**Background**

We make pool equipment and sell through pool dealers. Owners of private pools up to 10 x 5 m and 2.5 m deep want the floor and walls cleaned without draining or brushing by hand. We need a tracked, corded pool cleaning robot to go with our existing poolside supply and floating cable. We have moulding, pressing, machining, die casting, welding and electronics lines, and long-standing suppliers of motors, seals, brushes, foams and castings.

**Goals**

- Scrub and vacuum floor and walls, and climb from one to the other.
- Travel at 0.12 m/s or more, in both directions, and turn on the spot.
- Draw at least 12 m³/h of water through a clean filter.
- Hold 3 litres of debris, 1 kg wet. The owner empties it from above, without turning the robot over and without tools.
- Let a dealer replace worn scrubbing surfaces.

**Constraints**

- Volume: 20,000 a year.
- Size: within 500 x 500 mm on the floor, and 400 mm high with any carrying handle raised.
- Mass: 10.5 kg at most, dry, without supply and cable.
- Supply: 24 V DC, 90 W at most in all, through a two-core lead of 10 mm diameter. Owners will pull on that lead.
- Protection: IP68. Every sealed space passes a leak test at 0.5 bar.
- Lifting: it is hauled out full of water, with 230 N on whatever the owner holds.
- Environment: chlorinated or salted water, sunlight, and dry storage in winter.
- Cost: works cost under 180 euros, without supply and cable.

The designer's answer:

**Staying on a wall with 90 W**

On a wall, only friction carries the robot's weight in water. I blow the filtered water out at the top, so that the jet presses the robot against whatever it stands on. At an estimated 15 m³/h, 4.2 kg/s leave through about 21 cm² of open grille at 2.0 m/s, which gives 4.2 x 2.0 = 8 N. With a friction of 0.4, that holds 3.2 N.

A stronger jet is the obvious alternative. Force grows with the square of the water's speed and power with its cube, so twice the force takes 2.8 times the power: about 175 W instead of 62 W. The supply rules that out, so the robot must weigh almost nothing in water. Shell, chassis and basket are of plastics that nearly float by themselves, and the air in the motor block and in a float at the pump end helps to carry the metal. Two closed-cell foam blocks high under the shell add 0.97 litres, or 9.5 N, and help to keep it upright.

**Sharing out the current**

The pump takes 2.6 A and each of two drive motors is limited to 0.53 A: 3.66 A, or 88 W. That alone would leave only 2 W for a pump overload, so the board slows the pump whenever the three motors together draw 3.6 A, or 86 W, at the cost of some flow. The pump motor gives 50 W at 2,800 rpm. One drive motor with steering by the jet would save a motor, but could not turn on the spot. Two motors run against each other can.

The cost aim settles the type. Brushed motors with a current shunt each need no encoders and only simple bridges, and the same shunts tell of a jam or a dry run.

**From motor to roller**

Each gear motor gives 1.3 N m, and runs at 60 rpm without load. A pinion of 16 teeth, an idler of 22 and a roller gear of 30 make 32 rpm and 1.3 x 30/16 = 2.4 N m, of which I count on 2.2 N m after losses.  On a roller of 46 mm radius, 32 rpm is 0.15 m/s.

Pinion and roller axis lie 84 mm apart. Two gears alone would need a roller gear of 55 mm pitch radius, which would dig into the floor. Hence the idler. At the current limit a tooth of the roller gear carries 2.3 N m / 30 mm = 77 N.

At the pinion, before losses, that limit gives about 1.4 N m / 16 mm = 88 N, or 93 N square to the flank. With a form factor of 0.3, its acetal teeth of module 2, 8 mm wide, bend with 88/(8 x 2 x 0.3) = 18 MPa, against about 60 MPa at yield; their life wet and without grease is to be tested. The pinion overhangs its shaft's outer bearing by 25 mm, and the two 608 bearings lie 9 mm apart, all from middle to middle. The outer one takes 93 x 34/9 = 350 N, well inside its static rating of over 1 kN.

**Rollers that scrub, carry and steer**

Tracks alone would grip well but scrub only two narrow strips. Here two rollers 282 mm long carry the robot on a level floor, and the tracks, 3 mm clear there, bear on edges and drains. Each toothed TPU track takes the drive from the bristle roller at the pump end to the roller at the lid end, which has rubber fins and a foam sleeve.

For steering, each roller is two lengths of PVC tube on a common 12 mm stainless axle. Each outer end turns in a water-lubricated acetal bush. The tubes flood through holes in their caps, so they bring no unwanted lift.

**One dry block**

Separate sealed motors would need a cable entry each. I put all three motors and the board into one block, so that only the lead enters. It consists of a housing and a hood in PBT-GF30 with 3 mm walls. Die-cast aluminium with the same walls would weigh 1.8 times as much and need protection from chlorine.

The joint has a 3 mm O-ring squeezed by 0.7 mm, and 12 screws. At 0.5 bar the lid load is 217 x 90 mm x 0.05 MPa = 980 N. From outside it presses the joint shut; from inside it would pull with 81 N a screw. Each of the three shafts leaves through two greased lip seals. Loose couplings with 0.15 mm of play spare the gear motors from the output shafts' bearings.

**A basket that is hard to bypass**

A filter door underneath would mean turning the robot over. The basket lifts out at the top, under a hinged lid, and holds about 4 litres. Water enters through a spout in the chassis and a rubber flap that keeps the dirt in.

The pump would take any easier way past the mesh. A foam gasket therefore seals basket to spout, and the latched lid holds the basket down on it. The skirt's ledge lies on the chassis's rim, and two walls under the lid close the gap there. The slots for the latch's hooks and four 3 mm air vents are still open, about 2 cm² against the spout's 31 cm². The slots must be shrouded, and the leak past the mesh measured.

**Hauling by handle and lead**

The handle is a moulded ASA channel on two 8 mm stainless pins. Each carries 115 N, which is 2.3 MPa in shear. The bow is estimated at 22 MPa, still to be tested.

A pull on the lead must not reach the gland. A TPU anchor moulded onto the lead bears under the shell's deck, and a slack turn of 34 mm radius lies between anchor and gland.

**What 20,000 a year pays for**

That volume pays for injection moulds for nearly every plastic piece, with draft, even walls, and slides only for features on the sides. ASA goes to most pieces that the sun reaches, ABS to the covered or black parts, acetal where pieces slide. Bearing seats in the housing are milled after moulding, because a drafted core cannot give a parallel seat. The brackets in the dry block are stamped from galvanised sheet. Tubes are sawn from pipe, and meshes and gasket are die-cut. Tufted brushes, motors, bearings, seals, gland and plugs are bought.

**Building and opening it**

The closed block is leak-tested, then laid into the chassis. The skirt follows, then the side supports with the rollers between them. The supports take the block's noses and so set the gear centres; only then is the block screwed down. Gears, wheels, tracks and clipped side plates go on from outside, and the complete shell from above. Grille, basket and lid come last.

The fin mats unbutton from their tubes in place. The side brushes come off with three screws each. Bristle sleeves and foam slide off over the outer caps once the roller is out, the long foam sleeve after the fin mat beside it. The bristle sleeves have a bore of 60.3 mm, so a cemented cap even 1 mm proud of its tube would have to be cut off first. The caps are therefore 59.8 mm across, with a notch 5 mm wide for the sleeves' 4.7 mm keys.

**Check against the brief**

- Floor space and height: met. 427 x 454 mm over side brushes and float, 355 mm with the handle upright.
- Mass: met at the 9.2 kg that I carry as design mass. The pieces are estimated nearer 8.1 kg.
- Climbing walls: missed as drawn, to be tested once the robot is trimmed, and the weakest point. The robot displaces an estimated 7.8 litres, or 77 N. At 8.1 kg about 3 N remain against 3.2 N of friction, which is almost no margin, and sand in the basket would use it up. At 9.2 kg 14 N would remain and it would not hold. Before release the first robots must be weighed, and trimmed with foam to 1 N when empty, which takes 0.2 litres more at 8.1 kg and 1.3 litres at 9.2 kg, and room for that has to be found where the foam neither chokes the water's way from basket to pump nor tips the robot. Trimmed closer, some would float: 1% of the mass is 0.8 N, and 4 g of salt a litre lift by another 0.2 N. That leaves 2.2 N for sand, or 1 N if the flow is only 12 m³/h, but 1 kg of wet sand weighs about 5 N in water, so I ask the buyer: must a robot that full still climb?
- Speed: 0.15 m/s without load; to be tested under load.
- Turning on the spot: met in layout, to be tested on tile.
- Flow: estimated 15 m³/h, to be tested.
- Debris: volume met, with about 4 litres; 1 kg wet to be tested on the basket's handles.
- Emptying from above without tools: met.
- Replacing scrubbing surfaces: met, for fins and side brushes in place, and for bristles and foam with the roller out. Whether the outer foam rings stay in place beside flush caps is to be tested.
- Supply: met by the board's limit of 86 W for the three motors together. The other 4 W are for the board itself and the errors of its shunts, to be checked by measuring the current in the lead, also with the pump overloaded.
- IP68 and 0.5 bar: to be tested, on block and float. The block must be pressed from outside, since its seals' lips face the water and may lift the other way. The lip seals will wear, and a leak would rust the galvanised brackets.
- Lifting with 230 N by handle or float, and a pull on the lead: to be tested. The float has one 3.5 mm screw an arm, whose hold has to be worked out first.
- Chlorine, salt and sun: materials chosen for them, except the latch spring, whose 304 steel must become 316; life to be tested, also of the lip seals after a dry winter.
- Cost: not costed; the pieces must be priced against the 180 euros before moulds are ordered. Brushed motors without encoders serve it.

The model does not yet have the room for more foam.

Also open is the track's low tension, 25 N a run, which spares the overhung wheels. If the finned roller jams, the full 2.3 N m pulls with 60 N, more than the 50 N that keeps both runs taut, so the track may jump a tooth. Either it must be moulded shorter, for over 30 N a run, and wheels and bushes worked out for that, or the drive motors' current limit must come down.

design.py (build123d, millimetres) builds the pieces and their assembly, and ends with product, the parts list, where each made piece names the folder of its shop programs. Its other words: bodies: what moves as one, the first standing still; joins: how the copies of a body hold; joints: a tree, each at 0 in the pose drawn; after: joints that move first; holds_by: the pair that keeps a setting, or hand, or load; stops: copies that meet at the end of a range; couples: gears, screws, belts and cables; rolls: how it runs on the floor; springs: their two ends; cables: drawn only; order: each copy with the way it comes from, and how far; show: about six seconds of the product at work; comes_out: pulls right out; along: threaded on before the wire is fixed; limbs: a latch, tab or flap that bends as part of its piece; yearly: how many are made in a year; spec: the ratings, loads, sizes and flows of such a product; drives: what moves each axis; tools: tool points with their payload. Part 1 of 4:

FILE: design.py
"""Tracked pool cleaning robot. x runs along the rollers, y along the travel with the pump end at -y, z up."""

import functools
import math

from build123d import *


# ---------------------------------------------------------------- general
WALL = 2.5
DRAFT = 1  # degrees
SIDES = (1, -1)
PILOT = {2.9: 2.3, 3.5: 2.8, 4.2: 3.3}  # cored holes for thread-forming screws
CLEAR = {2.9: 3.4, 3.5: 4.0, 4.2: 4.8}

# ---------------------------------------------------------------- rollers
AXLE_Y, AXLE_Z = 150, 46
ROLLER_R = 46
TUBE_D, TUBE_HALF, TUBE_WALL = 60, 141, 3.3
KEY_W, KEY_H = 5, 1.5  # the keyway for the bristle sleeves
# Each roller is two lengths of tube, one for each track, which flood and turn on a common axle.
HUB_R, HUB_FLANGE, HUB_PLUG, JOINT_GAP = 36.5, 2.3, 14, 0.4  # two hubs meet at each joint
JOINT_HALF = HUB_FLANGE + JOINT_GAP / 2
AXLE_D, AXLE_HALF, AXLE_BORE = 12, 147.5, 12.3
VENT_D, VENT_R = 8, 19
FOAM_HALF, FOAM_R, FOAM_BORE = 68, 43, 57  # stretched 5% onto the tube, the foam grows by 1; wet, it gives 2 under the robot
SLEEVE_R, SLEEVE_BORE = 32.5, 58.7
BRISTLE_ROWS, BRISTLES, BRISTLE_PITCH = 32, 6, 6  # on each of six sleeves
BRISTLE_CORE, BRISTLE_R = 35, ROLLER_R + 0.3  # the tufts stand on the floor, and bend by 1 more as the wet foam beside them gives
BRISTLE_L = BRISTLES * BRISTLE_PITCH
RING_X = JOINT_HALF + 3 * BRISTLE_L  # inner face of the narrow foam rings
FIN_JOINT, FIN_X, FINS, FIN_SLANT = FOAM_HALF + JOINT_HALF, FOAM_HALF + 2 * JOINT_HALF, 18, 18
FIN_SEAM, FIN_BUTTONS, BUTTON_D = 120, [(12, 7), (-11, 42)], 5  # each button's angle from the seam, and its place along the mat
CAP_FACE, CAP_PLUG = 143.5, 18
CAP_HUB = 17  # inside the tube; the ribs run to its end and take the bending from the overhung wheel
JOURNAL_D, JOURNAL_END, JOURNAL_ROOT = 20, 151.4, 0.6
HEX_AF, HEX_END = 16, 171

# ---------------------------------------------------------------- tracks
TRACK_X, TRACK_W = 162, 24.6
TRACK_RIB, TRACK_BACK, TRACK_TOOTH = 1, 2.5, 3
TRACK_STRETCH, TRACK_FLANGE = 1.5, 2.2  # the loop is moulded and drawn 9 mm short, so that the wheels push it out this far and each run pulls with 25 N
WHEEL_R, WHEEL_TEETH, WHEEL_FACE = 39, 26, 187  # radii are those of the track's outside
WHEEL_SEAT = WHEEL_R - TRACK_RIB - TRACK_BACK + TRACK_STRETCH
TOP_GUIDE = (-46, 106, 29)
LOW_GUIDES = [(0, 27, 24), (60, 27, 24)]  # on a level floor the rollers carry the robot and this run is 3 clear; it bears on edges and drains
GUIDES = [*LOW_GUIDES, TOP_GUIDE]
LOOP = [(-AXLE_Y, AXLE_Z, WHEEL_R), *LOW_GUIDES, (AXLE_Y, AXLE_Z, WHEEL_R), TOP_GUIDE]
GUIDE_PIN, GUIDE_W = 12, 18.6
SUPPORT_X, SUPPORT_RIM, SUPPORT_IN = 146, 161.4, 2.5
SUPPORT_SCREWS, SUPPORT_SEAT = [(-60, 27), (-22, 74), (80, 72), (90, 38)], 160
SUPPORT_GATE = (10, 60)
BUSH_D, BUSH_FLANGE = 26, 1.9  # a roller has 1.2 of end play
RIM_AT_WHEEL = 159.1  # the side support's rim is cut back behind each wheel
PLATE_X, PLATE_IN, PLATE_ARC = 184, 6.8, 40.5
PLATE_TABS = [(1, 0.5), (3, 0.3), (3, 0.75), (4, 0.4)]  # run of the track and share of its length
TAB_W, TAB_CATCH = 12, 153
MARK_D, PLATE_DIMPLE = 32, (2, 61)
VENT_Y, VENT_Z, VENT_HALF, VENT_SLANT = -73, (12.5, 24), 14, 38  # the slotted insert in each side plate: half of its top edge, and the lean of its ends
VENT_SLOTS, VENT_PITCH, VENT_T = 4, 8, 2
BRUSH_HUB_R, BRUSH_SCREW_R, BRUSH_BORE = 19, 14.5, 16

# ---------------------------------------------------------------- gears
MODULE, PINION_Z, IDLER_Z, GEAR_Z = 2, 16, 22, 30
GEAR_X, GEAR_W, BACKLASH = 151.6, 8, 0.35
IDLER_PIN, IDLER_PAD = 10, 2
STUB_D, DRIVE_PIN, DRIVE_PIN_BORE, DRIVE_PIN_L, DRIVE_PIN_Z = 7, 2.5, 2.6, 20, 1.6  # a cross pin in the shaft lies in a pocket of the pinion

# ---------------------------------------------------------------- shell
# Outlines seen from above: half-widths at the pump end, middle and lid end; y of both ends; their corner radii; bow of the lid end.
RIM = (124, 123, 122, -168, 170, 32, 46, 8)
CREASE = (149, 158, 149, -187, 192, 56, 46, 15)
HEM = (135, 151, 145, -173, 185, 24, 36, 18)
HEM_Z, SHELL_WALL, RIM_ROUND = 95, 3, 2.5
LEDGE_T, LEDGE_LAP = 2, 2.2  # the skirt's ledge, on the chassis's rim
CREASE_LINE = [(-215, 168), (-150, 173), (-90, 175), (-45, 174), (0, 166), (50, 153), (120, 136), (220, 117)]  # (y, z)
ARCH_X, ARCH_RISE = 145, 9  # the recess over each track
LID_SLOPE, DECK_SLOPE = 13.5, 7
SLOPE = Plane(origin=(0, 47, 234.5), x_dir=(1, 0, 0)).rotated((-LID_SLOPE, 0, 0))  # top of the basket's screen
DECK = Plane(origin=(0, -111, 252), x_dir=(1, 0, 0)).rotated((DECK_SLOPE, 0, 0))  # top of the platform
RIM_RISE, RIM_BEND, RIM_CREST, RIM_TAIL = 2, -60, (-100, 251), (-215, 205)
# Rounded outlines: x from, x to, y from, y to, corner radius at the first y and at the second.
PLATFORM = (-110.4, 110.4, -138, -38, 3, 4)
SHOULDER = (-112, 112, -158, -84, 33, 3)
SHOULDER_END = -132
SEAT, SEAT_DEPTH, SEAT_LEDGE = (-106, 106, -40.5, 143, 12, 42), 5.5, 9
TOWERS = [(s * 131, y, z) for s in SIDES for y, z in ((-97, 196), (97, 166))]
SKIRT_RIBS = (-110, -10, 60, 130)
AIR_VENTS, AIR_VENT_D = [(104, -161.5), (117.5, -140)], 3  # on the rim, at each corner of the pump end
BUOY_AT, BUOY_L, BUOY_W, BUOY_H, BUOY_BEVEL = (105.5, -28), 160, 41.5, 90, (25, 64)  # on the slope
BUOY_LIP = (8.5, 22)  # it reaches in over the motor hood, so that the glue covers the whole ledge of the seat

# ---------------------------------------------------------------- handle and float
PIVOT_X, PIVOT_Y, PIVOT_Z = 111.3, -95, 244.5
HANDLE_LEAN, HANDLE_SWING = 49, 55
EYE_R, EYE_W = 8, 7.5
PIVOT_D, PIVOT_L, PIVOT_HEAD, PIVOT_SEAT, PIVOT_KNURL = 8, 12, (12, 2.4), 106.6, 6.5
HANDLE_WALL, HANDLE_WEB, HANDLE_CORNER, HANDLE_TOP = 4.6, 5.6, 26, 94
# Sections of a leg: height above the pivot, inner face, depth, half-width outside and inside, corner radius.
LEG = [(15, 111.1, 7.8, 9.6, 9.4, 0.5), (24, 110.9, 14, 10.9, 10.2, 2), (53, 110, 16, 17.5, 12.5, 7), (HANDLE_TOP - HANDLE_CORNER, 109.5, 16, 17.5, 12.5, 7)]
FLOAT_Y, FLOAT_Z, FLOAT_HALF, FLOAT_R, FLOAT_END_R = -232, 228, 57, 22.5, 13.2
BAND_HALF, BAND_R = 12, 25.8
TENON_D, TENON_L = 12, 5
ARM_FOOT_X, ARM_ROOT_X, ARM_R, ARM_SCREW_X = 31, 6, 13.6, 27.5  # x from the float's end
ARM_CROWN = [(-10, -0.4), (-6, 0), (-2, 0.6), (2.5, 2.1), (4.8, 4.6), (5.6, 7.6)]  # across an arm: out from its middle line, and in from its edge

# ---------------------------------------------------------------- pump cover and outlet, on the deck
COVER, COVER_T = (-105, 105, -45, 47, 28, 6), 2.6
CELL_PITCH, CELL_AF, CELL_DEPTH = 8.4, 6.6, 1.2
COVER_SCREWS, COVER_BOSS = [(-88, 36), (88, 36), (-42, -30), (84, -22)], 7
PUMP_X = 16
OUTLET_D, OUTLET_TOP, VANES = 70, 18, 16
DUCT_D, DUCT_END, COLLAR_END = 68, -16, -10
LEAD_D, LEAD_AT, GROMMET_PANEL = 10, (-77, -30), 1.6
ANCHOR_HALF, ANCHOR_L, ANCHOR_T, ANCHOR_EAR = 16, 20, 3, 1.2
LEAD_BEND, LEAD_SLACK_X = 34, -91  # the lead's loop under the deck, which passes the gland on its outer side

# ---------------------------------------------------------------- lid, hinges and latch
LID, LID_TOP, LID_LEAN = (-115, 115, -135, 115.5, 4, 48), 21.5, 20
LID_CREST, LID_BEND, LID_PANEL = 274.6, -50, (-80, 80, -135, 84, 4, 30)
HINGE_Y, HINGE_Z, HINGE_X, HINGE_W = -56, 270, 73, 21
KNUCKLE_R, KNUCKLE_W, PIN_D, PIN_BORE, NOTCH_Y = 4, 9.5, 3, 3.3, -49.5
LID_REAR = [(-200, 240), (-33, 240), (HINGE_Y + 4, LID_CREST - 3), (HINGE_Y - 1, LID_CREST - 3), (HINGE_Y + 3.8, 290), (-200, 290)]  # cut off the lid, (y, z)
HINGE_SCREW, HINGE_PEG, HINGE_PEG_X = 62.5, 3, 7.3
APRON_Y, CURTAIN_Y, LID_CHAMFER = (-96.2, -93.8), (96.5, 99), 3.5  # two walls under the lid keep the pump from drawing water past the intake
LID_OPEN, LID_RIB, LID_DIMPLE = 159.3, (-95, 95, -90, 99, 2, 36), (0, 2)
LATCH_HALF, LATCH_PIVOT, LATCH_SWING, LATCH_DIMPLE = 50, (106.8, 9.5), 15, 114
HOOK_X, HOOK_W, HOOK_SLOT, HOOK_TIP = 42, 16, (156.9, 164.5), 111.2  # the hooks catch by 2, outside the pivot, so that a pull draws them in
CAP_Y, CAP_PEG_X = 92, 16
SPRING_AT, SPRING_D, SPRING_WIRE, SPRING_FITTED, SPRING_FREE = (91.5, 15.8), 5, 0.6, 13.5, 17

# ---------------------------------------------------------------- basket
BASKET_WALL, BASKET_Z, BASKET_HIGH = 2.2, 30, 262
BASKET_FOOT, BASKET_HEAD = (-84, 84, -16, 84, 6, 12), (-95, 95, -30, 145, 6, 38)
LOOP_X, LOOP_Y, LOOP_H, LOOP_TOP = 101.5, (-66, 14), 19, (23, 23.7)  # the shut lid bears on both ends of the handles and holds the basket on its gasket
SCREEN, SCREEN_T = (-96.5, 96.5, -82, 91, 8, 38), 3
PANES, SCREEN_RIBS = (-85, 85, -73, 79, 3, 28), (-44, 0, 44)
SCREEN_BUTTONS, SCREEN_CLIPS = [(0, 77, 90, -1), (-82, -66, 180, -1), (82, -66, 0, 1)], (-38, 38)  # x, y, the way its finger points, and the way it turns open
BUTTON_PAD, BUTTON_SWING, STEM_D, STEM_FLAT, STEM_END, FRICTION_CORD = 11.5, 90, 7, 6.5, -8.2, 1.5
FINGER_L, FINGER_W, FINGER_Z, STOP_D = 13, 6, (-11.7, -9.2), 3
MESH_T, MESH_LAP = 0.3, 3
INLET, INLET_Z = (-65, 65, 37, 61, 4, 4), 52
GASKET_T, GASKET_W, GASKET_OUT = 5, 5, 4.5
GASKET_SQUEEZE, GASKET_BITE = 2, 0.6  # with the basket on its seat: in all, and by the spout's edge
FLAP, FLAP_T, FLAP_PLUGS = (-72, 72, -6, 35, 4, 4), 1.5, (-54, -18, 18, 54)
INLET_FLAP_Y, DRAIN_FLAP_Y = 30, -20

# ---------------------------------------------------------------- chassis
CHASSIS_WALL, FLOOR_Z, CHASSIS_TOP, CHASSIS_HALF = 3.4, 13, 102, 141.8
TUNNEL_R = 50
DRAINS, DRAIN_PITCH, DRAIN_SIZE = 5, 27, 22
INTAKE_FLARE, INTAKE_KNEE = 32, BASKET_Z - 5
SPOUT_TOP = INLET_Z - CHASSIS_WALL - GASKET_T + GASKET_SQUEEZE

# ---------------------------------------------------------------- motor block, measured from the deck
BLOCK, BLOCK_WALL = (-107, 107, -41, 46, 12, 12), 3
SPLIT, STEP, SUMP, SUMP_Y = -122, -149, -224, -7
FLANGE_W, FLANGE_T, HOOD_FLANGE_T, SCREW_LINE = 12.5, 4.5, 3.5, 8
BLOCK_SCREWS = [(x, y) for x in range(-92, 93, 46) for y in (BLOCK[2] - SCREW_LINE, BLOCK[3] + SCREW_LINE)] + [(s * (BLOCK[1] + SCREW_LINE), -6) for s in SIDES]
CORD, CORD_LINE, GROOVE_W, GROOVE_DEPTH = 3, 1.5, 4, 2.3
EARS = [(s * x, y) for x, y in ((69, -61), (126, 54)) for s in SIDES]
HOOD_LOW, HOOD_TOP, HOOD_STEP_X = -92, -34, -32
SHAFT_D, SHAFT_FLAT, SEAL_D, SEAL_W = 8, 7, 22, 7
PUMP_D, PUMP_L, PUMP_FACE, PUMP_PCD, PUMP_SHAFT_END = 63, 90, -50, 40, 2
PUMP_TAB, MOTOR_TAB = (6, 8), 11.8  # where the motors' terminals stand
CARRIER_T, CARRIER, CARRIER_R, CARRIER_SCREWS = 2, (82, 58), 7, [(x, y) for x in (-34, 34) for y in (-22, 22)]
IMPELLER_D, IMPELLER_HUB, IMPELLER_Z, BLADES, BLADE_ARC, BLADE_PITCH = 61, 20, -13, 4, 76, 48
MOTOR_FACE, MOTOR_Y, MOTOR_Z = 86, 19.5, -190  # the two gear motors lie back to back; x is that of the right one
MOTOR_D, MOTOR_GEAR, MOTOR_CAN, MOTOR_SHAFT, MOTOR_FLAT, MOTOR_BOSS, MOTOR_PCD = 36, 36, 42, 15, 12, 22, 28
BRACKET_W, BRACKET_DROP, BRACKET_FOOT, BRACKET_SCREW = 37, 23, 15, (10, 12.5)
COUPLING_D, COUPLING_L, COUPLING_PLAY = 14, 23.5, 0.15
COUPLING_X = MOTOR_FACE + MOTOR_SHAFT - MOTOR_FLAT + 0.3
SHAFT_START, SHAFT_END, TRACK_D, COLLAR_D = 102, 162, 7.95, 11  # the seals' tracks are h11, so that the bearings pass over them without touching
BEARING_X, BEARING_W, COLLAR_W, SEAT_D = 118, 7, 2, SEAL_D - 0.02
BEARINGS = (BEARING_X, BEARING_X + BEARING_W + COLLAR_W)
CIRCLIP_X, CIRCLIP_GROOVE = BEARINGS[1] + BEARING_W + 0.1, (23, 1.1)  # DIN 472 22 x 1
NOSE_D, NOSE_END, NOSE_BORE = 28, 150, 19.4
DRIVE_SEALS = (NOSE_END - 2 * SEAL_W - 0.6, NOSE_END - SEAL_W - 0.1)
GLAND_AT, GLAND_BOSS = (-71, -23), 9
BOARD, BOARD_AT, BOARD_Z, BOARD_T = (76, 44, 2), (-62, 16), -109, 1.6
SOCKETS = {"supply": (-10, 15.5, 0, 2), "pump": (31, 9, 90, 3), "drive": (31, -8, 90, 4)}  # x, y and angle on the board, and the poles, by which no plug fits another socket
SOCKET_PITCH, SOCKET_BASE, PLUG_TOP = 3.96, 3.2, 16.5  # JST VH
BOARD_HOLES = [(x, y) for x in (-33.5, 20) for y in (-17.5, 17.5)]
SLACK_X, SLACK_Z, WIRE_BEND = -72, -158, 9  # the drive wires' loop, which stays short of the left coupling


# ================================================================ shapes that many pieces use
def lean(height, degrees=DRAFT):
    return abs(height) * math.tan(math.radians(degrees))


def polar(r, degrees):
    return r * math.cos(math.radians(degrees)), r * math.sin(math.radians(degrees))


def turned(*points):
    """A body of revolution about Z through points (r, z)."""
    return Solid.revolve(Face(Wire.make_polygon([(r, 0, z) for r, z in points])), 360, Axis.Z)


def peg(d, root, tip, draft=DRAFT):
    """A drafted pin or core along Z, d across at its tip."""
    return turned((0, root), (d / 2 + lean(tip - root, draft), root), (d / 2, tip), (0, tip))


def rod(d, z0, z1):
    return turned((0, z0), (d / 2, z0), (d / 2, z1), (0, z1))


def pilot(d, mouth, floor):
    """The cored hole for a thread-forming screw, with its lead-in and draft."""
    r, way, taper = PILOT[d] / 2, math.copysign(1, floor - mouth), lean(floor - mouth, 0.55)
    top = r + min(taper / 2, 0.1)
    return turned((0, mouth - 0.2 * way), (r + 0.6, mouth - 0.2 * way), (top, mouth + 0.4 * way), (top - taper, floor), (0, floor))


def brick(x0, x1, y0, y1, z0, z1):
    return Solid.make_box(abs(x1 - x0), abs(y1 - y0), abs(z1 - z0), Plane((min(x0, x1), min(y0, y1), min(z0, z1))))


def under(plane, offset=0):
    """All that lies below a plane."""
    return plane.location * brick(-400, 400, -400, 400, offset - 400, offset)


def over(plane, offset=0):
    return plane.location * brick(-400, 400, -400, 400, offset, offset + 400)


def inset(shape, by):
    x0, x1, y0, y1, r0, r1 = shape
    return x0 + by, x1 - by, y0 + by, y1 - by, max(r0 - by, 1), max(r1 - by, 1)


def outline(shape, z=0):
    """A rounded outline at height z."""
    x0, x1, y0, y1, r0, r1 = shape
    corners = [(x1 - r0, y0 + r0, r0, -90), (x1 - r1, y1 - r1, r1, 0), (x0 + r1, y1 - r1, r1, 90), (x0 + r0, y0 + r0, r0, 180)]
    arcs = [Edge.make_three_point_arc(*(Vector(x, y, z) + Vector(*polar(r, a + k * 45)) for k in range(3))) for x, y, r, a in corners]
    return Wire([e for a, b in zip(arcs, arcs[1:] + arcs[:1]) for e in (a, Edge.make_line(a @ 1, b @ 0))])


def ruled(*wires):
    return Solid.make_loft(wires, ruled=True)


def drafted(shape, z0, z1, draft=DRAFT):
    """A body with that outline at z0, which narrows toward z1."""
    return ruled(outline(shape, z0), outline(inset(shape, lean(z1 - z0, draft)), z1))


def block(x0, x1, y0, y1, z0, z1, draft=DRAFT):
    """A sharp-cornered body with those sizes at z0, which narrows toward z1."""
    corners = lambda by, z: Wire.make_polygon([(x0 + by, y0 + by, z), (x1 - by, y0 + by, z), (x1 - by, y1 - by, z), (x0 + by, y1 - by, z)])
    return ruled(corners(0, z0), corners(lean(z1 - z0, draft), z1))


def slab(shape, z0, z1):
    return Solid.extrude(Face(outline(shape, z0)), (0, 0, z1 - z0))


def across(points, x0, x1, narrower=0):
    """A side profile (y, z) drawn from x0 to x1. With narrower, its flanks are drafted by that many degrees toward +z (or -z, if negative)."""
    low = (min if narrower > 0 else max)(z for _, z in points)
    shift = lambda z: lean(z - low, abs(narrower)) * math.copysign(1, x1 - x0)
    return ruled(Wire.make_polygon([(x0 + shift(z), y, z) for y, z in points]), Wire.make_polygon([(x1 - shift(z), y, z) for y, z in points]))


def below(edges, drop=0):
    """All that lies below a side profile."""
    line = Wire(edges)
    a, b = line @ 0, line @ 1
    face = Face(Wire([*edges, *Wire.make_polygon([b, (0, b.Y, -100), (0, a.Y, -100), a], close=False).edges()]))
    return Solid.extrude(Pos(-300, 0, -drop) * face, (600, 0, 0))


def along_x(side, x=0, y=0, z=0, turn=0):
    """Places a piece with its own Z pointing outward on that side, and its own Y turned up from +y by turn."""
    return Pos(side * x, y, z) * Rot(turn, 0, 0) * Rot(0, side * 90, 0)


def on(plane, x, y, z=0):
    return plane.from_local_coords((x, y, z))


# ================================================================ the track's loop
def run_normals():
    """The way that each straight run of the track faces, in degrees."""
    return [math.degrees(math.atan2(b[1] - a[1], b[0] - a[0]) - math.acos((a[2] - b[2]) / math.dist(a[:2], b[:2]))) % 360 for a, b in zip(LOOP, LOOP[1:] + LOOP[:1])]


def loop_point(wheel, degrees, inside, x=0):
    return Vector(x, wheel[0], wheel[1]) + Vector(0, *polar(wheel[2] - inside, degrees))


def loop(inside, x=0):
    """The track's outline, that far inside its ribs."""
    normals, edges = run_normals(), []
    for k, wheel in enumerate(LOOP):
        start, sweep_angle = normals[k - 1], (normals[k] - normals[k - 1]) % 360
        edges.append(Edge.make_three_point_arc(*(loop_point(wheel, start + f * sweep_angle, inside, x) for f in (0, 0.5, 1))))
        edges.append(Edge.make_line(loop_point(wheel, normals[k], inside, x), loop_point(LOOP[(k + 1) % len(LOOP)], normals[k], inside, x)))
    return Wire(edges)


def run_place(run, share):
    """A frame on a straight run: X as the robot's, Z out of the loop."""
    normal = run_normals()[run]
    a, b = loop_point(LOOP[run], normal, 0), loop_point(LOOP[(run + 1) % len(LOOP)], normal, 0)
    return Location(a + (b - a) * share) * Rot(normal - 90, 0, 0)


@functools.cache
def track_teeth():
    """Point on the pitch line and outward angle of each tooth."""
    depth, normals, stretches = TRACK_RIB + TRACK_BACK / 2, run_normals(), []
    for k, wheel in enumerate(LOOP):
        arc = (normals[k] - normals[k - 1]) % 360
        a, b = loop_point(wheel, normals[k], depth), loop_point(LOOP[(k + 1) % len(LOOP)], normals[k], depth)
        stretches.append((math.radians(arc) * (wheel[2] - depth), lambda f, w=wheel, n=normals[k - 1], arc=arc: (loop_point(w, n + f * arc, depth), n + f * arc)))
        stretches.append(((b - a).length, lambda f, a=a, b=b, n=normals[k]: (a + (b - a) * f, n)))
    length = sum(size for size, _ in stretches)
    count, teeth = round((length / (2 * math.pi) + TRACK_STRETCH) * WHEEL_TEETH / (WHEEL_R - depth + TRACK_STRETCH)), []
    for k in range(count):
        way = (k + 0.5) * length / count
        for size, place in stretches:
            if way <= size:
                teeth.append(place(way / size))
                break
            way -= size
    return teeth


def roller_turn(end):
    """The angle at which a roller's wheels mesh with the tracks."""
    return max(track_teeth(), key=lambda tooth: end * tooth[0].Y)[1] % 180


def gear_train():
    """Centre (y, z) and tooth angle of idler and pinion, in mesh with the roller's gear."""
    motor = on(DECK, 0, MOTOR_Y, MOTOR_Z)
    gear, pinion = (-AXLE_Y, AXLE_Z), (motor.Y, motor.Z)
    first, second, span = MODULE * (GEAR_Z + IDLER_Z) / 2, MODULE * (IDLER_Z + PINION_Z) / 2, math.dist(gear, pinion)
    bearing = lambda a, b: math.degrees(math.atan2(b[1] - a[1], b[0] - a[0]))
    step = polar(first, bearing(gear, pinion) - math.degrees(math.acos((first**2 + span**2 - second**2) / (2 * first * span))))
    idler = (gear[0] + step[0], gear[1] + step[1])
    meshed = lambda turn, way, za, zb: way + 180 + 180 / zb - (turn - way) * za / zb
    idler_turn = meshed(roller_turn(-1), bearing(gear, idler), GEAR_Z, IDLER_Z)
    pinion_turn, pitch = meshed(idler_turn, bearing(idler, pinion), IDLER_Z, PINION_Z), 360 / PINION_Z
    return (idler, idler_turn), (pinion, pinion_turn + pitch * round((90 + DECK_SLOPE - pinion_turn) / pitch))


(IDLER_AT, IDLER_TURN), (PINION_AT, PINION_TURN) = gear_train()


# ================================================================ shell and skirt
def rim_edges():
    """Side profile of the shell's top: straight along the lid, then over the crest."""
    a, b = on(SLOPE, 0, 200, RIM_RISE), on(SLOPE, 0, RIM_BEND, RIM_RISE)
    crest = Edge.make_tangent_arc(b, b - a, (0, *RIM_CREST))
    return [Edge.make_line(a, b), crest, Edge.make_tangent_arc(crest @ 1, crest % 1, (0, *RIM_TAIL))]


def crease_edges():
    return [Edge.make_spline([Vector(0, y, z) for y, z in CREASE_LINE])]


@functools.cache
def heights(ring):
    edges = {RIM: rim_edges(), CREASE: crease_edges()}[ring]
    return sorted((p.Y, p.Z) for edge in edges for p in edge.positions([k / 100 for k in range(101)]))


def height(ring, y):
    if ring == HEM:
        return HEM_Z
    (y0, z0), (y1, z1) = next(pair for pair in zip(heights(ring), heights(ring)[1:]) if pair[1][0] > y >= pair[0][0])
    return z0 + (z1 - z0) * (y - y0) / (y1 - y0)


def ring_points(ring):
    """Eight stretches of points round one of the shell's outlines, each at its height."""
    w0, w, w1, y0, y1, r0, r1, bow = ring
    shares = [k / 6 for k in range(7)]
    near = [(w - r0 + polar(r0, 90 * f - 90)[0], y0 + r0 + polar(r0, 90 * f - 90)[1]) for f in shares]
    flank = [(w, y0 + r0 + f * (y1 - r1 - y0 - r0)) for f in shares]
    far = [(w - r1 + polar(r1, 90 * f)[0], y1 - r1 + polar(r1, 90 * f)[1]) for f in shares]
    other = lambda points: [(-x, y) for x, y in points[::-1]]
    stretches = [[((2 * f - 1) * (w - r0), y0) for f in shares], near, flank, far, [((1 - 2 * f) * (w - r1), y1) for f in shares], other(far), other(flank), other(near)]

    def bowed(x, y):
        t = 2 * (y - y0) / (y1 - y0) - 1
        y -= (x / w) ** 2 * bow * (1 + t) / 2
        return Vector(x / w * (w + (w1 - w0) / 2 * t + ((w1 + w0) / 2 - w) * t * t), y, height(ring, y))

    return [[bowed(*p) for p in stretch] for stretch in stretches]


def level(low, high, z, by=0):
    """The outline at height z of the wall that runs from one ring to another, moved in by so much."""
    rows = [[a + (b - a) * ((z - a.Z) / (b.Z - a.Z)) for a, b in zip(*pair)] for pair in zip(ring_points(low), ring_points(high))]
    ways = [[(row[min(k + 1, 6)] - row[max(k - 1, 0)]).normalized() for k in range(7)] for row in rows]
    for k in range(0, 8, 2):  # a corner starts and ends in line with its straight neighbours
        row = rows[k]
        ways[k][0] = ways[k - 1][6] = (row[1] * 4 - row[0] * 3 - row[2]).normalized()
        ways[k][6] = ways[k + 1][0] = (row[6] * 3 - row[5] * 4 + row[4]).normalized()
    edges = []
    for row, way in zip(rows, ways):
        points = [p + Vector(-t.Y, t.X) * by for p, t in zip(row, way)]
        ends = [way[0] * (points[1] - points[0]).length, way[6] * (points[6] - points[5]).length]
        edges.append(Edge.make_spline(points, ends, parameters=list(range(7)), scale=False))
    return Wire(edges)


def widest(above):
    """The point of the crease that stands out furthest at +x, raised by so much; and the crease's normal there."""
    point = max(ring_points(CREASE)[2], key=lambda p: p.X)
    return point + (0, 0, above), (0, height(CREASE, point.Y - 1) - height(CREASE, point.Y + 1), 2)


def pivot_place(turn=0):
    return Pos(0, PIVOT_Y, PIVOT_Z) * Rot(HANDLE_LEAN - turn, 0, 0)


def handle_pocket(grow=0):
    """The V that a leg's neck sweeps; its two walls are the handle's stops."""
    flare = lambda half: math.degrees(math.atan((half - EYE_R) / LEG[0][0]))
    ways = (90 + HANDLE_LEAN + flare(LEG[0][3]), 90 + HANDLE_LEAN - HANDLE_SWING - flare(LEG[0][4] - 0.15))
    r, reach = EYE_R + 0.1 + grow, 34

    def side(face, draft):
        at = lambda p: Vector(face + draft * p[1], PIVOT_Y + p[0], PIVOT_Z + p[1])
        rear, front = polar(r, ways[0] + 90), polar(r, ways[1] - 90)
        tips = [(p[0] + polar(reach, a)[0], p[1] + polar(reach, a)[1]) for p, a in ((front, ways[1]), (rear, ways[0]))]
        return Wire([Edge.make_three_point_arc(at(rear), at(polar(r, 270)), at(front)), *Wire.make_polygon([at(p) for p in (front, *tips, rear)], close=False).edges()])

    return ruled(side(PIVOT_X - 0.8 - grow, -lean(1)), side(PIVOT_X + EYE_W + 0.6 + grow, lean(1)))


@functools.cache
def shell_form(by=0):
    """The shell as one solid, open below the crease, with every face moved in by so much."""
    with BuildPart() as platform:
        add(drafted(inset(SHOULDER, by - 4), 210, 262, 5))
        add(across([(SHOULDER_END + 3, 200), (0, 200), (0, 270), (SHOULDER_END - 3, 270)], -130, 130), mode=Mode.SUBTRACT)
        add(drafted(inset(PLATFORM, by - 1.2), 210, 270, 2))
        add(over(DECK, -by), mode=Mode.SUBTRACT)
    with BuildPart() as form:
        add(ruled(level(CREASE, RIM, 105, 1.08 * by), level(CREASE, RIM, 260, 1.08 * by)))
        add(below(rim_edges(), by), mode=Mode.INTERSECT)
        if not by:
            fillet([e for e in form.edges() if e.bounding_box().min.Z > 190 and abs(e.center().X) + abs(e.center().Y) > 120], RIM_ROUND)
        add(platform.part)
        add(drafted(inset(SEAT, -by - 1.2), 275, 195).cut(under(SLOPE, -SEAT_DEPTH - by)), mode=Mode.SUBTRACT)
        add([handle_pocket(by), handle_pocket(by).mirror(Plane.YZ)], mode=Mode.SUBTRACT)
        for x, y in COVER_SCREWS:  # cups for the pump cover's bosses
            add((Pos(on(DECK, x, y, -COVER_BOSS / 2)) * peg(9.5 + 2 * by, 20, -12)).cut(under(DECK, -COVER_BOSS - by)), mode=Mode.SUBTRACT)
    return form.part


def float_plane():
    """Through the float's axis and square to the shell's end wall; and the distance to that wall."""
    low, high = Vector(0, CREASE[3], height(CREASE, CREASE[3])), Vector(0, RIM[3], height(RIM, RIM[3]))
    plane = Plane(origin=(0, FLOAT_Y, FLOAT_Z), x_dir=(1, 0, 0), z_dir=high - low)
    return plane, plane.to_local_coords(high).Y


FLOAT, ARM_L = float_plane()
ARM_WAY = Vector(ARM_FOOT_X - ARM_ROOT_X, ARM_L, 0).normalized()
ARM_FOOT = Location(Plane(origin=(ARM_SCREW_X, ARM_L, 0), x_dir=(0, 0, 1), z_dir=(0, 1, 0)))
ARM_SEAT, ARM_PEG = SHELL_WALL + 0.1, 7.5  # a peg beside the screw keeps the arm from turning


def arm_place(side):
    return FLOAT.location * Rot(0, 90 - 90 * side, 0) * Pos(FLOAT_HALF + 0.4, 0, 0)


def pivot_slot(grow=0):
    """The arch in the platform's side wall that the pivot pin lifts by."""
    r = PIVOT_D / 2 + 0.15 + grow
    with BuildPart() as slot:
        with BuildSketch(Plane.YZ.offset(PIVOT_X - 5.5)):
            with Locations((PIVOT_Y, PIVOT_Z)):
                Circle(r)
                Polygon((-r, 0), (-r - 0.4, -20), (r + 0.4, -20), (r, 0), align=None)
        extrude(amount=4.9)
    return slot.part


def gate_flat():
    """The flat that the gate is cut off at."""
    point, normal = widest(0)
    return Plane(origin=point, x_dir=(1, 0, 0), z_dir=normal).location * block(-1.5, 0.1, -4.6, 4.6, 0.05, 1.6)


def moulded_shell():
    middle = shell_form(SHELL_WALL / 2)
    with BuildPart() as shell:
        add(shell_form())
        add(shell_form(SHELL_WALL), mode=Mode.SUBTRACT)
        add(below(crease_edges()), mode=Mode.SUBTRACT)
        add([Pos(x, y) * peg(8.6, 250, z, 0.6) & middle for x, y, z in TOWERS])  # bosses for the screws from below
        add([Pos(x, y) * pilot(4.2, z, z + 45) & shell_form(SHELL_WALL - 1) for x, y, z in TOWERS], mode=Mode.SUBTRACT)
        add(gate_flat())
        add([pivot_slot(), pivot_slot().mirror(Plane.YZ)], mode=Mode.SUBTRACT)
        add(slab(inset(SEAT, SEAT_LEDGE), 190, 270), mode=Mode.SUBTRACT)
        add((Pos(on(DECK, *LEAD_AT, -SHELL_WALL)) * peg(21, -6, 5)).cut(over(DECK, -GROMMET_PANEL)), mode=Mode.SUBTRACT)  # thinned for the grommet
        for side in SIDES:
            add(brick(side * HOOK_X - HOOK_W / 2 - 1, side * HOOK_X + HOOK_W / 2 + 1, *HOOK_SLOT, 203, 220), mode=Mode.SUBTRACT)
        add([Pos(side * x, y, height(RIM, y)) * rod(AIR_VENT_D, -SHELL_WALL - 1.2, 2) for side in SIDES for x, y in AIR_VENTS], mode=Mode.SUBTRACT)
        holes = [(PUMP_X, 0, 0, DUCT_D + 8), (*LEAD_AT, 0, 14), *((x, y, -COVER_BOSS, 3.7) for x, y in COVER_SCREWS),
                 *((s * HINGE_X + x, HINGE_SCREW, 0, d) for s in SIDES for x, d in ((0, 3.7), (-HINGE_PEG_X, HINGE_PEG + 0.1), (HINGE_PEG_X, HINGE_PEG + 0.1)))]
        add([Pos(on(DECK, x, y, z - SHELL_WALL / 2)) * rod(d, -d / 8 - 2.5, d / 8 + 2.5) for x, y, z, d in holes], mode=Mode.SUBTRACT)
    return shell.part


def make_shell():
    # Shell and skirt part along the crease, so that both leave their cores
    with BuildPart() as shell:
        add(moulded_shell())
        add([arm_place(side) * ARM_FOOT * Pos(x, 0) * rod(CLEAR[3.5], -2, ARM_SEAT + 1) for side in SIDES for x in (0, ARM_PEG)], mode=Mode.SUBTRACT)  # for the float's screws and pegs
    return shell.part


def make_buoyancy_block():
    # Closed-cell polystyrene foam, stuck under the basket's seat, which its lift presses it against. Two of them trim the robot
    with BuildPart() as buoy:
        with BuildSketch(Plane.XZ):
            Polygon((-BUOY_LIP[0], 0), (0, -BUOY_LIP[1]), (0, -BUOY_H), (BUOY_W, -BUOY_H), (BUOY_W, -BUOY_BEVEL[1]), (BUOY_W - BUOY_BEVEL[0], 0), align=None)
        extrude(amount=BUOY_L / 2, both=True)
    return buoy.part


def arch(by=0):
    """The recess over the track at +x, with its bevelled roof."""
    upright = Plane(origin=(ARCH_X - by, 0, HEM_Z), x_dir=(0, 1, 0), z_dir=(1, 0, -lean(1, 0.7)))
    return ruled(loop(2.5 - 1.2 * by, ARCH_X - 5), loop(-2 * ARCH_RISE - 1.2 * by, ARCH_X + 25)).cut(under(upright))


@functools.cache
def skirt_form(by=0):
    with BuildPart() as form:
        add(ruled(level(HEM, CREASE, HEM_Z - 3, 1.02 * by), level(HEM, CREASE, 182, 1.02 * by)))
        add([arch(by), arch(by).mirror(Plane.YZ)], mode=Mode.SUBTRACT)
    return form.part


def hem_room():
    """The skirt's opening, carried up to the chassis's rim with draft."""
    opening = (skirt_form(SHELL_WALL) & under(Plane.XY, HEM_Z)).faces().sort_by(Axis.Z)[-1].outer_wire()
    return ruled(*(Pos(0, 0, z - HEM_Z) * opening.scale(factor, about=(0, 0, HEM_Z)) for factor, z in ((0.9995, HEM_Z - 1), (0.9987, CHASSIS_TOP))))


def rim_room(lap=LEDGE_LAP):
    """What the skirt's ledge leaves open over the chassis."""
    with BuildPart() as room:
        add(Solid.extrude(Face(level(HEM, CREASE, HEM_Z, SHELL_WALL + 0.4 + lap)), (0, 0, 20)))
        add(brick(lap - CHASSIS_HALF, CHASSIS_HALF - lap, -200, 200, 0, 200), mode=Mode.INTERSECT)
    return room.part


def make_skirt():
    crease = below(crease_edges())
    with BuildPart() as ledge:  # the shell's screws press it on the chassis's rim all round, so that the pump draws only through the basket
        add(skirt_form(SHELL_WALL / 2) & brick(-200, 200, -200, 200, HEM_Z - 0.5, CHASSIS_TOP + LEDGE_T))
        add([hem_room(), rim_room()], mode=Mode.SUBTRACT)
        add([tower(*t, WALL + 0.3) for t in TOWERS], mode=Mode.SUBTRACT)
    with BuildPart() as skirt:
        add(skirt_form())
        add(skirt_form(SHELL_WALL), mode=Mode.SUBTRACT)
        add(ledge.part)
        add(crease, mode=Mode.INTERSECT)
        add(under(Plane.XY, HEM_Z), mode=Mode.SUBTRACT)
        for y in SKIRT_RIBS:  # ribs that rise into the shell and keep the seam flush
            top = height(CREASE, y)
            edge = max(p.X for p in level(HEM, CREASE, top).edges()[2].positions([k / 200 for k in range(201)]) if abs(p.Y - y) < 1.5)
            profile = [(edge - 2, top - 1.5), (edge - 3.9, top + 0.8), (edge - 6.2, top + 6), (edge - 7.5, top + 6), (edge - 8.1, HEM_Z + 2), (edge - 2, HEM_Z + 2)]
            rib = Rot(0, 0, -90) * across([(x, z) for x, z in profile], -y - 1.2, -y + 1.2, 0.5) & skirt_form(SHELL_WALL / 2)
            add([rib, rib.mirror(Plane.YZ)])
    return skirt.part


# ================================================================ handle
def leg_section(row, wall=0, past=0):
    """A rounded channel section at +x, filled; with wall, the room inside it, which runs past the lips by so much."""
    z, x, depth, lips, web, corner = row
    flare, reach = (lips - web) / depth, depth + past
    half = lambda n: web + flare * n - wall * math.hypot(1, flare)
    floor = wall * HANDLE_WEB / HANDLE_WALL
    face = Face(Wire.make_polygon([(x + n, s * half(n), z) for n, s in ((reach, 1), (floor, 1), (floor, -1), (reach, -1))]))
    return face.fillet_2d(max(corner - wall, 0.5), face.vertices().sort_by(Axis.X)[:2]).outer_wire()


def handle_bow(wall=0, past=0):
    """Half of the bow, from the top of a leg to the middle."""
    z, x = LEG[-1][:2]
    face, axis = Face(leg_section(LEG[-1], wall, past)), Axis((x - HANDLE_CORNER, 0, z), (0, -1, 0))
    return [Solid.revolve(face, 90, axis), Solid.extrude(face.rotate(axis, 90), (HANDLE_CORNER - x, 0, 0))]


def handle_hollow(wall):
    """The channel and the pocket in the lower leg, at +x. The lower leg only pulls, so its walls are thinner."""
    floor = tuple(a + (b - a) * wall / (LEG[1][0] - LEG[0][0]) for a, b in zip(*LEG[:2]))
    pocket = [leg_section(row, share * wall, -0.7 * wall) for row, share in ((floor, 0.9), (LEG[1], 0.9), (LEG[2], 1))]
    return [*handle_bow(wall, 3), ruled(*(leg_section(row, wall, 3) for row in LEG[2:])), ruled(*pocket)]


def eye_outline(by, x):
    """The eye and neck from the side, at x."""
    r, top, half = EYE_R - by, LEG[0][0] - by / 4, LEG[0][4] - 0.1 - by
    return Wire([Edge.make_three_point_arc((x, -r, 0), (x, 0, -r), (x, r, 0)), *Wire.make_polygon([(x, r, 0), (x, half, top), (x, -half, top), (x, -r, 0)], close=False).edges()])


def make_handle():
    face = PIVOT_X + EYE_W
    with BuildPart() as handle:
        add(ruled(*(leg_section(row) for row in LEG)))
        add(handle_bow())
        add(ruled(eye_outline(0, PIVOT_X - 1), eye_outline(0, face)).cut(under(Plane(origin=(PIVOT_X + 0.05, 0, 0), z_dir=(1, 0, lean(1, 0.7))))))
        add(handle_hollow(HANDLE_WALL), mode=Mode.SUBTRACT)
        add(ruled(eye_outline(2.4, PIVOT_X + 3), eye_outline(2.2, face + 1)).cut(along_x(1) * peg(PIVOT_D + 5, PIVOT_X, face + 2)), mode=Mode.SUBTRACT)
        add(along_x(1) * rod(PIVOT_D - 0.08, PIVOT_X - 1, face + 1), mode=Mode.SUBTRACT)
        mirror(about=Plane.YZ)
    return handle.part


def pivot_profile():
    r, head, high = PIVOT_D / 2, PIVOT_HEAD[0] / 2, PIVOT_HEAD[1]
    return [(0, -high), (head - 0.5, -high), (head, 0.5 - high), (head, -0.3), (head - 0.3, 0), (r + 0.3, 0), (r, 0.3), (r, PIVOT_L - 0.8), (r - 0.5, PIVOT_L), (0, PIVOT_L)]


def make_pivot_pin():
    # Pressed from inside through the shell's arch; its knurled end fills the whole width of the handle's eye
    with BuildPart() as pin:
        add(turned(*pivot_profile()))
    return pin.part


# ================================================================ float
@functools.cache
def float_form(wall=0):
    """The spindle along Z with a tenon at each end; the upper one is the neck."""
    neck, end, rim = TENON_D / 2 - wall, FLOAT_HALF + TENON_L, FLOAT_END_R - 0.72 * wall
    root = 0.2 + wall / 2
    shoulder = [(rim, FLOAT_HALF - wall), (neck + root, FLOAT_HALF - wall), (neck, FLOAT_HALF - wall + root)]
    with BuildPart() as form:
        with BuildSketch(Plane.XZ):
            with BuildLine():
                ThreePointArc((rim, wall - FLOAT_HALF), (FLOAT_R - wall, 0), (rim, FLOAT_HALF - wall))
                Polyline(*shoulder, (neck, end + wall), (0, end + wall), (0, wall - end), (neck, wall - end), *[(r, -z) for r, z in shoulder[::-1]])
            make_face()
        revolve(axis=Axis.Z)
    return form.part


def make_float():
    with BuildPart() as spindle:
        add(float_form())
        add(float_form(2), mode=Mode.SUBTRACT)
    return spindle.part


def make_float_plug():
    # Welded into the neck
    r = TENON_D / 2
    with BuildPart() as plug:
        add(turned((0, 1), (r - 0.3, 1), (r - 0.3, 0), (r - 2.2, 0), (r - 2.2, -2), (r - 2.6, -2.4), (0, -2.4)))
    return plug.part


def make_float_band():
    bore = FLOAT_R - 0.7  # stretched 3% onto the float
    with BuildPart() as band:
        with BuildSketch(Plane.XZ):
            with BuildLine():
                ThreePointArc((BAND_R - 1.2, -BAND_HALF), (BAND_R, 0), (BAND_R - 1.2, BAND_HALF))
                Polyline((BAND_R - 1.2, BAND_HALF), (bore, BAND_HALF), (bore, -BAND_HALF), (BAND_R - 1.2, -BAND_HALF))
            make_face()
        revolve(axis=Axis.Z)
    return band.part


def arm_section(out, r):
    """The arm's outline from the side, that far outside its middle line."""
    at = lambda y, z: Vector(ARM_ROOT_X + out + y * ARM_WAY.X / ARM_WAY.Y, y, z)
    end = ARM_L + 6
    return Wire([Edge.make_three_point_arc(at(0, -r), at(-r, 0), at(0, r)), Edge.make_three_point_arc(at(0, r), at(end / 2, r - 0.9), at(end, r + 0.4)),
                 Edge.make_line(at(end, r + 0.4), at(end, -r - 0.4)), Edge.make_three_point_arc(at(end, -r - 0.4), at(end / 2, 0.9 - r), at(0, -r))])


@functools.cache
def arm_form(by=0):
    """An arm as one solid, open toward the robot's middle."""
    return Solid.make_loft([arm_section(out - by, ARM_R - edge - by * (1 - edge / 14)) for out, edge in ARM_CROWN])


def make_float_arm():
    socket = TENON_D / 2 + 0.2
    with BuildPart() as room:
        add(arm_form(WALL))
        add(Pos(ARM_SCREW_X, ARM_L - WALL) * Rot(0, 0, -DRAFT) * brick(-60, 40, 0, 40, -30, 30), mode=Mode.SUBTRACT)
        add(along_x(1) * peg(2 * socket + 4, 20, -20).cut(peg(2 * socket - 1.4, -21, 21, 1.5)), mode=Mode.SUBTRACT)
        add(ARM_FOOT * Rot(90, 0, 0) * block(-3.8, 3.8, -14, 8, -14, 0).fuse(Rot(-90, 0, 0) * rod(7.1, -14, 8)), mode=Mode.SUBTRACT)
    with BuildPart() as arm:
        add(arm_form())
        add([brick(-20, 0, -30, 30, -30, 30), brick(0, 70, ARM_L - 0.05, 100, -30, 30)], mode=Mode.SUBTRACT)
        add(room.part, mode=Mode.SUBTRACT)
        add(ARM_FOOT * Pos(ARM_PEG, 0) * peg(CLEAR[3.5] - 0.3, -1, SHELL_WALL))
        add([along_x(1) * peg(2 * socket, -1, TENON_L + 1.2), ARM_FOOT * pilot(3.5, 0, -11.5)], mode=Mode.SUBTRACT)
    return arm.part


# ================================================================ pump cover and outlet
def cells():
    """Centres of the honeycomb's cells."""
    _, x1, y0, y1, r, _ = inset(COVER, CELL_AF / 2 + 2.5)
    rise = CELL_PITCH * math.sqrt(3) / 2
    grid = [((i + j % 2 / 2) * CELL_PITCH, y0 + j * rise) for j in range(int((y1 - y0) / rise) + 1) for i in range(-14, 14)]
    inside = lambda x, y: abs(x) <= x1 and math.hypot(max(abs(x) - x1 + r, 0), max(y0 + r - y, 0)) <= r
    free = lambda x, y: math.hypot(x - PUMP_X, y) > OUTLET_D / 2 + 3.5 and math.hypot(x - LEAD_AT[0], max(y - LEAD_AT[1], 0)) > 15.5
    return [p for p in grid if inside(*p) and free(*p)]

def make_pump_cover():
    with BuildPart() as cover:
        add(slab(COVER, 0, COVER_T))
        with Locations((PUMP_X, 0)):
            add(peg(DUCT_D + 4.2, 0, COLLAR_END))
            add(peg(DUCT_D + 0.4, COVER_T + 1, COLLAR_END - 1, 0.5), mode=Mode.SUBTRACT)
            add(block(-2.3, 2.3, -DUCT_D / 2 - 1.3, DUCT_D / 2 + 1.3, COVER_T + 1, 0.1), mode=Mode.SUBTRACT)  # for the grille's keys
        with Locations(COVER_SCREWS):
            add(peg(6, 0, -COVER_BOSS))
            add(pilot(2.9, -COVER_BOSS, 0.6), mode=Mode.SUBTRACT)
        add(slab((LEAD_AT[0] - 10.5, LEAD_AT[0] + 10.5, -70, LEAD_AT[1] + 10.5, 1, 10.4), -1, 5), mode=Mode.SUBTRACT)
        with BuildSketch(Plane.XY.offset(COVER_T)):
            with Locations(cells()):
                RegularPolygon(CELL_AF / 2, 6, major_radius=False, rotation=30)
        extrude(amount=-CELL_DEPTH, mode=Mode.SUBTRACT)
    return cover.part


def vane(r0, r1, twist):
    """A curved vane of the grille, thinner at the top."""
    arc = Edge.make_three_point_arc(*(Vector(*polar(r, twist * f)) for r, f in ((r0, 0), ((r0 + r1) / 2, 0.68), (r1, 1))))
    centre, r, low, top = arc.arc_center, arc.radius, OUTLET_TOP - 7, OUTLET_TOP - 0.3
    ring = Pos(centre) * turned((r - 1.05, low), (r + 1.05, low), (r + 0.85, top), (r - 0.85, top))
    return ring.intersect(turned((r0, 0), (r1, 0), (r1, OUTLET_TOP), (r0, OUTLET_TOP))).solids().sort_by_distance(arc @ 0.5)[0]


def make_grille():
    r, low, bore = OUTLET_D / 2, OUTLET_TOP - 7, DUCT_D / 2 - 2
    with BuildPart() as grille:
        add(turned((bore + 0.4, DUCT_END), (DUCT_D / 2 - 0.1, DUCT_END), (DUCT_D / 2 + 0.1, COVER_T), (r + 0.4, COVER_T), (r, OUTLET_TOP), (r - 2, OUTLET_TOP), (bore, low)))
        add(turned((16, low), (17.8, low), (17.6, OUTLET_TOP), (16.2, OUTLET_TOP)))
        add(turned((2, low), (4.6, low), (4.4, OUTLET_TOP), (0, OUTLET_TOP), (0, OUTLET_TOP - 2), (1.9, OUTLET_TOP - 2)))
        with PolarLocations(0, VANES):
            add(vane(17, r - 1.2, 30))
        with PolarLocations(0, VANES // 2):
            add(vane(3.6, 17, 50))
        barb = turned((DUCT_D / 2 - 1, DUCT_END + 1), (DUCT_D / 2 - 0.2, DUCT_END + 1), (DUCT_D / 2 + 1, COLLAR_END - 1.2), (DUCT_D / 2 + 1, COLLAR_END - 0.1), (DUCT_D / 2 - 1, COLLAR_END - 0.1))
        with PolarLocations(0, 2):  # two snap arms, whose square barbs let go only to a tool from inside, and two keys against the water's swirl
            add(block(-2, 2, DUCT_D / 2 - 1, DUCT_D / 2 + 1, COVER_T, 0.3))
            add(barb & brick(0, 50, -5, 5, -30, 0))
            add([brick(bore - 4, 50, s * 5, s * 6.5, DUCT_END - 1, 1) for s in SIDES], mode=Mode.SUBTRACT)
    return grille.part


def make_lead_anchor():
    # Moulded onto the lead, which runs along Z, and fused with its polyurethane jacket: 230 N shear the bond with 0.4 MPa.
    # Hauled by the lead, its ears bear under the deck at z = 0, on both sides of the grommet, and the gland takes no pull
    r, low = LEAD_D / 2, -ANCHOR_EAR - ANCHOR_T
    with BuildPart() as anchor:
        add(Rot(-90, 0, 0) * block(-ANCHOR_HALF, ANCHOR_HALF, 0, -low, 0, r + ANCHOR_T + 1, 0.6))
        with BuildSketch(Plane.XZ):  # a web under each ear
            Polygon((1 - ANCHOR_HALF, low + 0.5), (-r - 1, 2 - ANCHOR_L), (r + 1, 2 - ANCHOR_L), (ANCHOR_HALF - 1, low + 0.5), align=None)
        extrude(amount=-ANCHOR_T / 2)
        mirror(about=Plane.XZ)
        add(peg(LEAD_D + 2 * ANCHOR_T - 1, low + 0.5, -ANCHOR_L, 2))
        add([brick(-9.6, 9.6, -20, 20, -ANCHOR_EAR, 1), rod(LEAD_D, -ANCHOR_L - 1, 1)], mode=Mode.SUBTRACT)
    return anchor.part


# ================================================================ lid, hinges and latch
def lid_edges():
    """Side profile of the lid's top, in the robot's frame."""
    a, b = on(SLOPE, 0, 200, LID_TOP), on(SLOPE, 0, LID_BEND, LID_TOP)
    radius = (LID_CREST - b.Z) / (1 - math.cos(math.radians(LID_SLOPE)))
    c = Vector(0, b.Y - radius * math.sin(math.radians(LID_SLOPE)), LID_CREST)
    return [Edge.make_line(a, b), Edge.make_tangent_arc(b, b - a, c), Edge.make_line(c, (0, -150, LID_CREST))]


def off_slope(shape):
    return SLOPE.location.inverse() * shape


@functools.cache
def lid_form(by=0):
    """The lid as one solid, on the slope, with every face moved in by so much."""
    with BuildPart() as form:
        add(drafted(inset(LID, 1.06 * by - lean(22, LID_LEAN)), -20, 30, LID_LEAN))
        add(off_slope(below(lid_edges(), by)), mode=Mode.INTERSECT)
        add(drafted(inset((LID[0], LID[1], -200, *LID[3:]), lean(LID_TOP - 2, LID_LEAN) + LID_CHAMFER + 1.6 * by - lean(LID_TOP + 21, 52)), -21, LID_TOP + 4, 52), mode=Mode.INTERSECT)
        add(drafted(inset(LID_PANEL, by - 3), LID_TOP - 5 - by, LID_TOP + 1.5 - by, 30) & off_slope(below([Edge.make_line((0, 300, LID_CREST), (0, -150, LID_CREST))], by + 0.8)) & brick(-200, 200, -90, 200, 0, 50))
    return form.part


def latch_eye(side, way, grow=0):
    """Half of the eye for a latch pin: one slot opens upward and the next downward, so that no slide is needed."""
    r, near = PIN_D / 2 + 0.1 + grow, LATCH_HALF - 1 if way > 0 else LATCH_HALF + 2.4
    far, reach = LATCH_HALF + 2.5 + grow if way > 0 else LATCH_HALF + 9, 16 * way
    with BuildPart() as slot:
        with BuildSketch(Plane.YZ.offset(side * near)):
            with Locations(LATCH_PIVOT):
                Circle(r)
                Polygon(*[(-r, 0), (r, 0), (r + 0.2, reach), (-r - 0.2, reach)][::way], align=None)
        extrude(amount=side * (far - near))
    return slot.part


def make_lid():
    gap, top = LATCH_HALF + 0.5, LID_TOP - WALL
    with BuildPart() as lid:
        add(lid_form())
        add(lid_form(WALL), mode=Mode.SUBTRACT)
        add(off_slope(below(rim_edges(), -0.4)), mode=Mode.SUBTRACT)
        add(drafted(LID_RIB, top + 1, 9).cut(drafted(inset(LID_RIB, 1.4), 8, top + 2), brick(-gap, gap, -150, 150, 0, 30), brick(-150, 150, -150, -72, 0, 30)) & lid_form(WALL / 2))
        add(off_slope(across(LID_REAR, -130, 130)), mode=Mode.SUBTRACT)
        add(block(-120, 120, *APRON_Y, top, -2, 0.6).cut(off_slope(under(DECK, 0.5))) & lid_form(WALL / 2))
        add(block(-gap - 2, gap + 2, *CURTAIN_Y, top + 1, RIM_RISE + 0.5, 0.6).cut(block(-3.3, 3.3, 90, 105, 0, top)) & lid_form(WALL / 2))
        for side in SIDES:
            with BuildSketch(Plane(off_slope(Location(Plane.YZ.offset(side * HINGE_X))))):
                with Locations((HINGE_Y, HINGE_Z)):
                    Circle(KNUCKLE_R)
                    Polygon((2.8, -2.8), (8.8, 3.4), (0, 3.4), align=None)
            extrude(amount=HINGE_W / 2 + KNUCKLE_W, both=True)
            add(off_slope(brick(side * HINGE_X - HINGE_W / 2 - 0.3, side * HINGE_X + HINGE_W / 2 + 0.3, -80, NOTCH_Y, 250, 290)), mode=Mode.SUBTRACT)
            add(off_slope(brick(side * HINGE_X - HINGE_W / 2 - 0.3, side * HINGE_X + HINGE_W / 2 + 0.3, -80, -40, 250, LID_CREST - WALL - 0.1)), mode=Mode.SUBTRACT)
            cheek = (side * (gap + 1.9) - 2.3, side * (gap + 1.9) + 2.3, 96, 125, 1, 1)
            add(drafted(cheek, top + 1, RIM_RISE + 0.5) & lid_form(WALL / 2))
        add(off_slope(along_x(1, 0, HINGE_Y, HINGE_Z) * rod(PIN_BORE, -HINGE_X - 25, HINGE_X + 25)), mode=Mode.SUBTRACT)
        add(drafted((-gap, gap, CURTAIN_Y[1], 140, 1, 1), -5, 30, 0.6), mode=Mode.SUBTRACT)
        add([latch_eye(side, way) for side in SIDES for way in SIDES], mode=Mode.SUBTRACT)
        add(Pos(*LID_DIMPLE, LID_TOP + 1.5) * turned((2.5, 1), (6.6, 1), (5.4, -0.7), (3.5, -0.7)), mode=Mode.SUBTRACT)
        with Locations([(s * CAP_PEG_X, CAP_Y) for s in SIDES]):
            add(rod(4.2, top - 1, LID_TOP + 1), mode=Mode.SUBTRACT)
        add(brick(-8.2, 8.2, SPRING_AT[0] - WALL - 0.3, SPRING_AT[0] + 0.3, top - 1, LID_TOP + 1), mode=Mode.SUBTRACT)
        add(brick(-2, 2, SPRING_AT[0], SPRING_AT[0] + 3.4, top - 1, LID_TOP + 1), mode=Mode.SUBTRACT)
    return lid.part


def make_hinge():
    # On the deck
    pin = DECK.to_local_coords(Vector(0, HINGE_Y, HINGE_Z))
    half, r = HINGE_W / 2, KNUCKLE_R - 0.2
    foot = (-half, half, pin.Y - KNUCKLE_R - 2, HINGE_SCREW + 6.5, 1, 1)
    with BuildPart() as hinge:
        add(drafted(foot, 0, 9.4))
        add(along_x(1, 0, pin.Y, pin.Z) * rod(2 * r, 0.3 - half, half - 0.3))
        add(brick(0.3 - half, half - 0.3, pin.Y - r, pin.Y + r, 9, pin.Z))
        add(along_x(1, 0, pin.Y, pin.Z) * rod(PIN_D - 0.04, -half - 1, half + 1), mode=Mode.SUBTRACT)
        add(drafted(inset(foot, 2), -1, 7.4).cut(Pos(0, HINGE_SCREW + 1) * drafted((-2.9, 2.9, -3.9, 6, 2.8, 1), 8, -2)), mode=Mode.SUBTRACT)
        add(Pos(0, HINGE_SCREW) * pilot(2.9, 0, 7.6), mode=Mode.SUBTRACT)
        for side in SIDES:  # two pegs place it on the shell, and so the latch over its slots
            with Locations((side * HINGE_PEG_X, HINGE_SCREW)):
                add([Pos(side * 0.3, 0) * block(-2.1, 2.1, -1.7, 1.7, 8, 0), turned((0, 0), (HINGE_PEG / 2, 0), (HINGE_PEG / 2 - 0.35, -2), (0, -2))])
    return hinge.part


def latch_plate(z):
    """y of the inner face of the latch's slanted plate."""
    return 106 + (19.3 - z) * 0.4
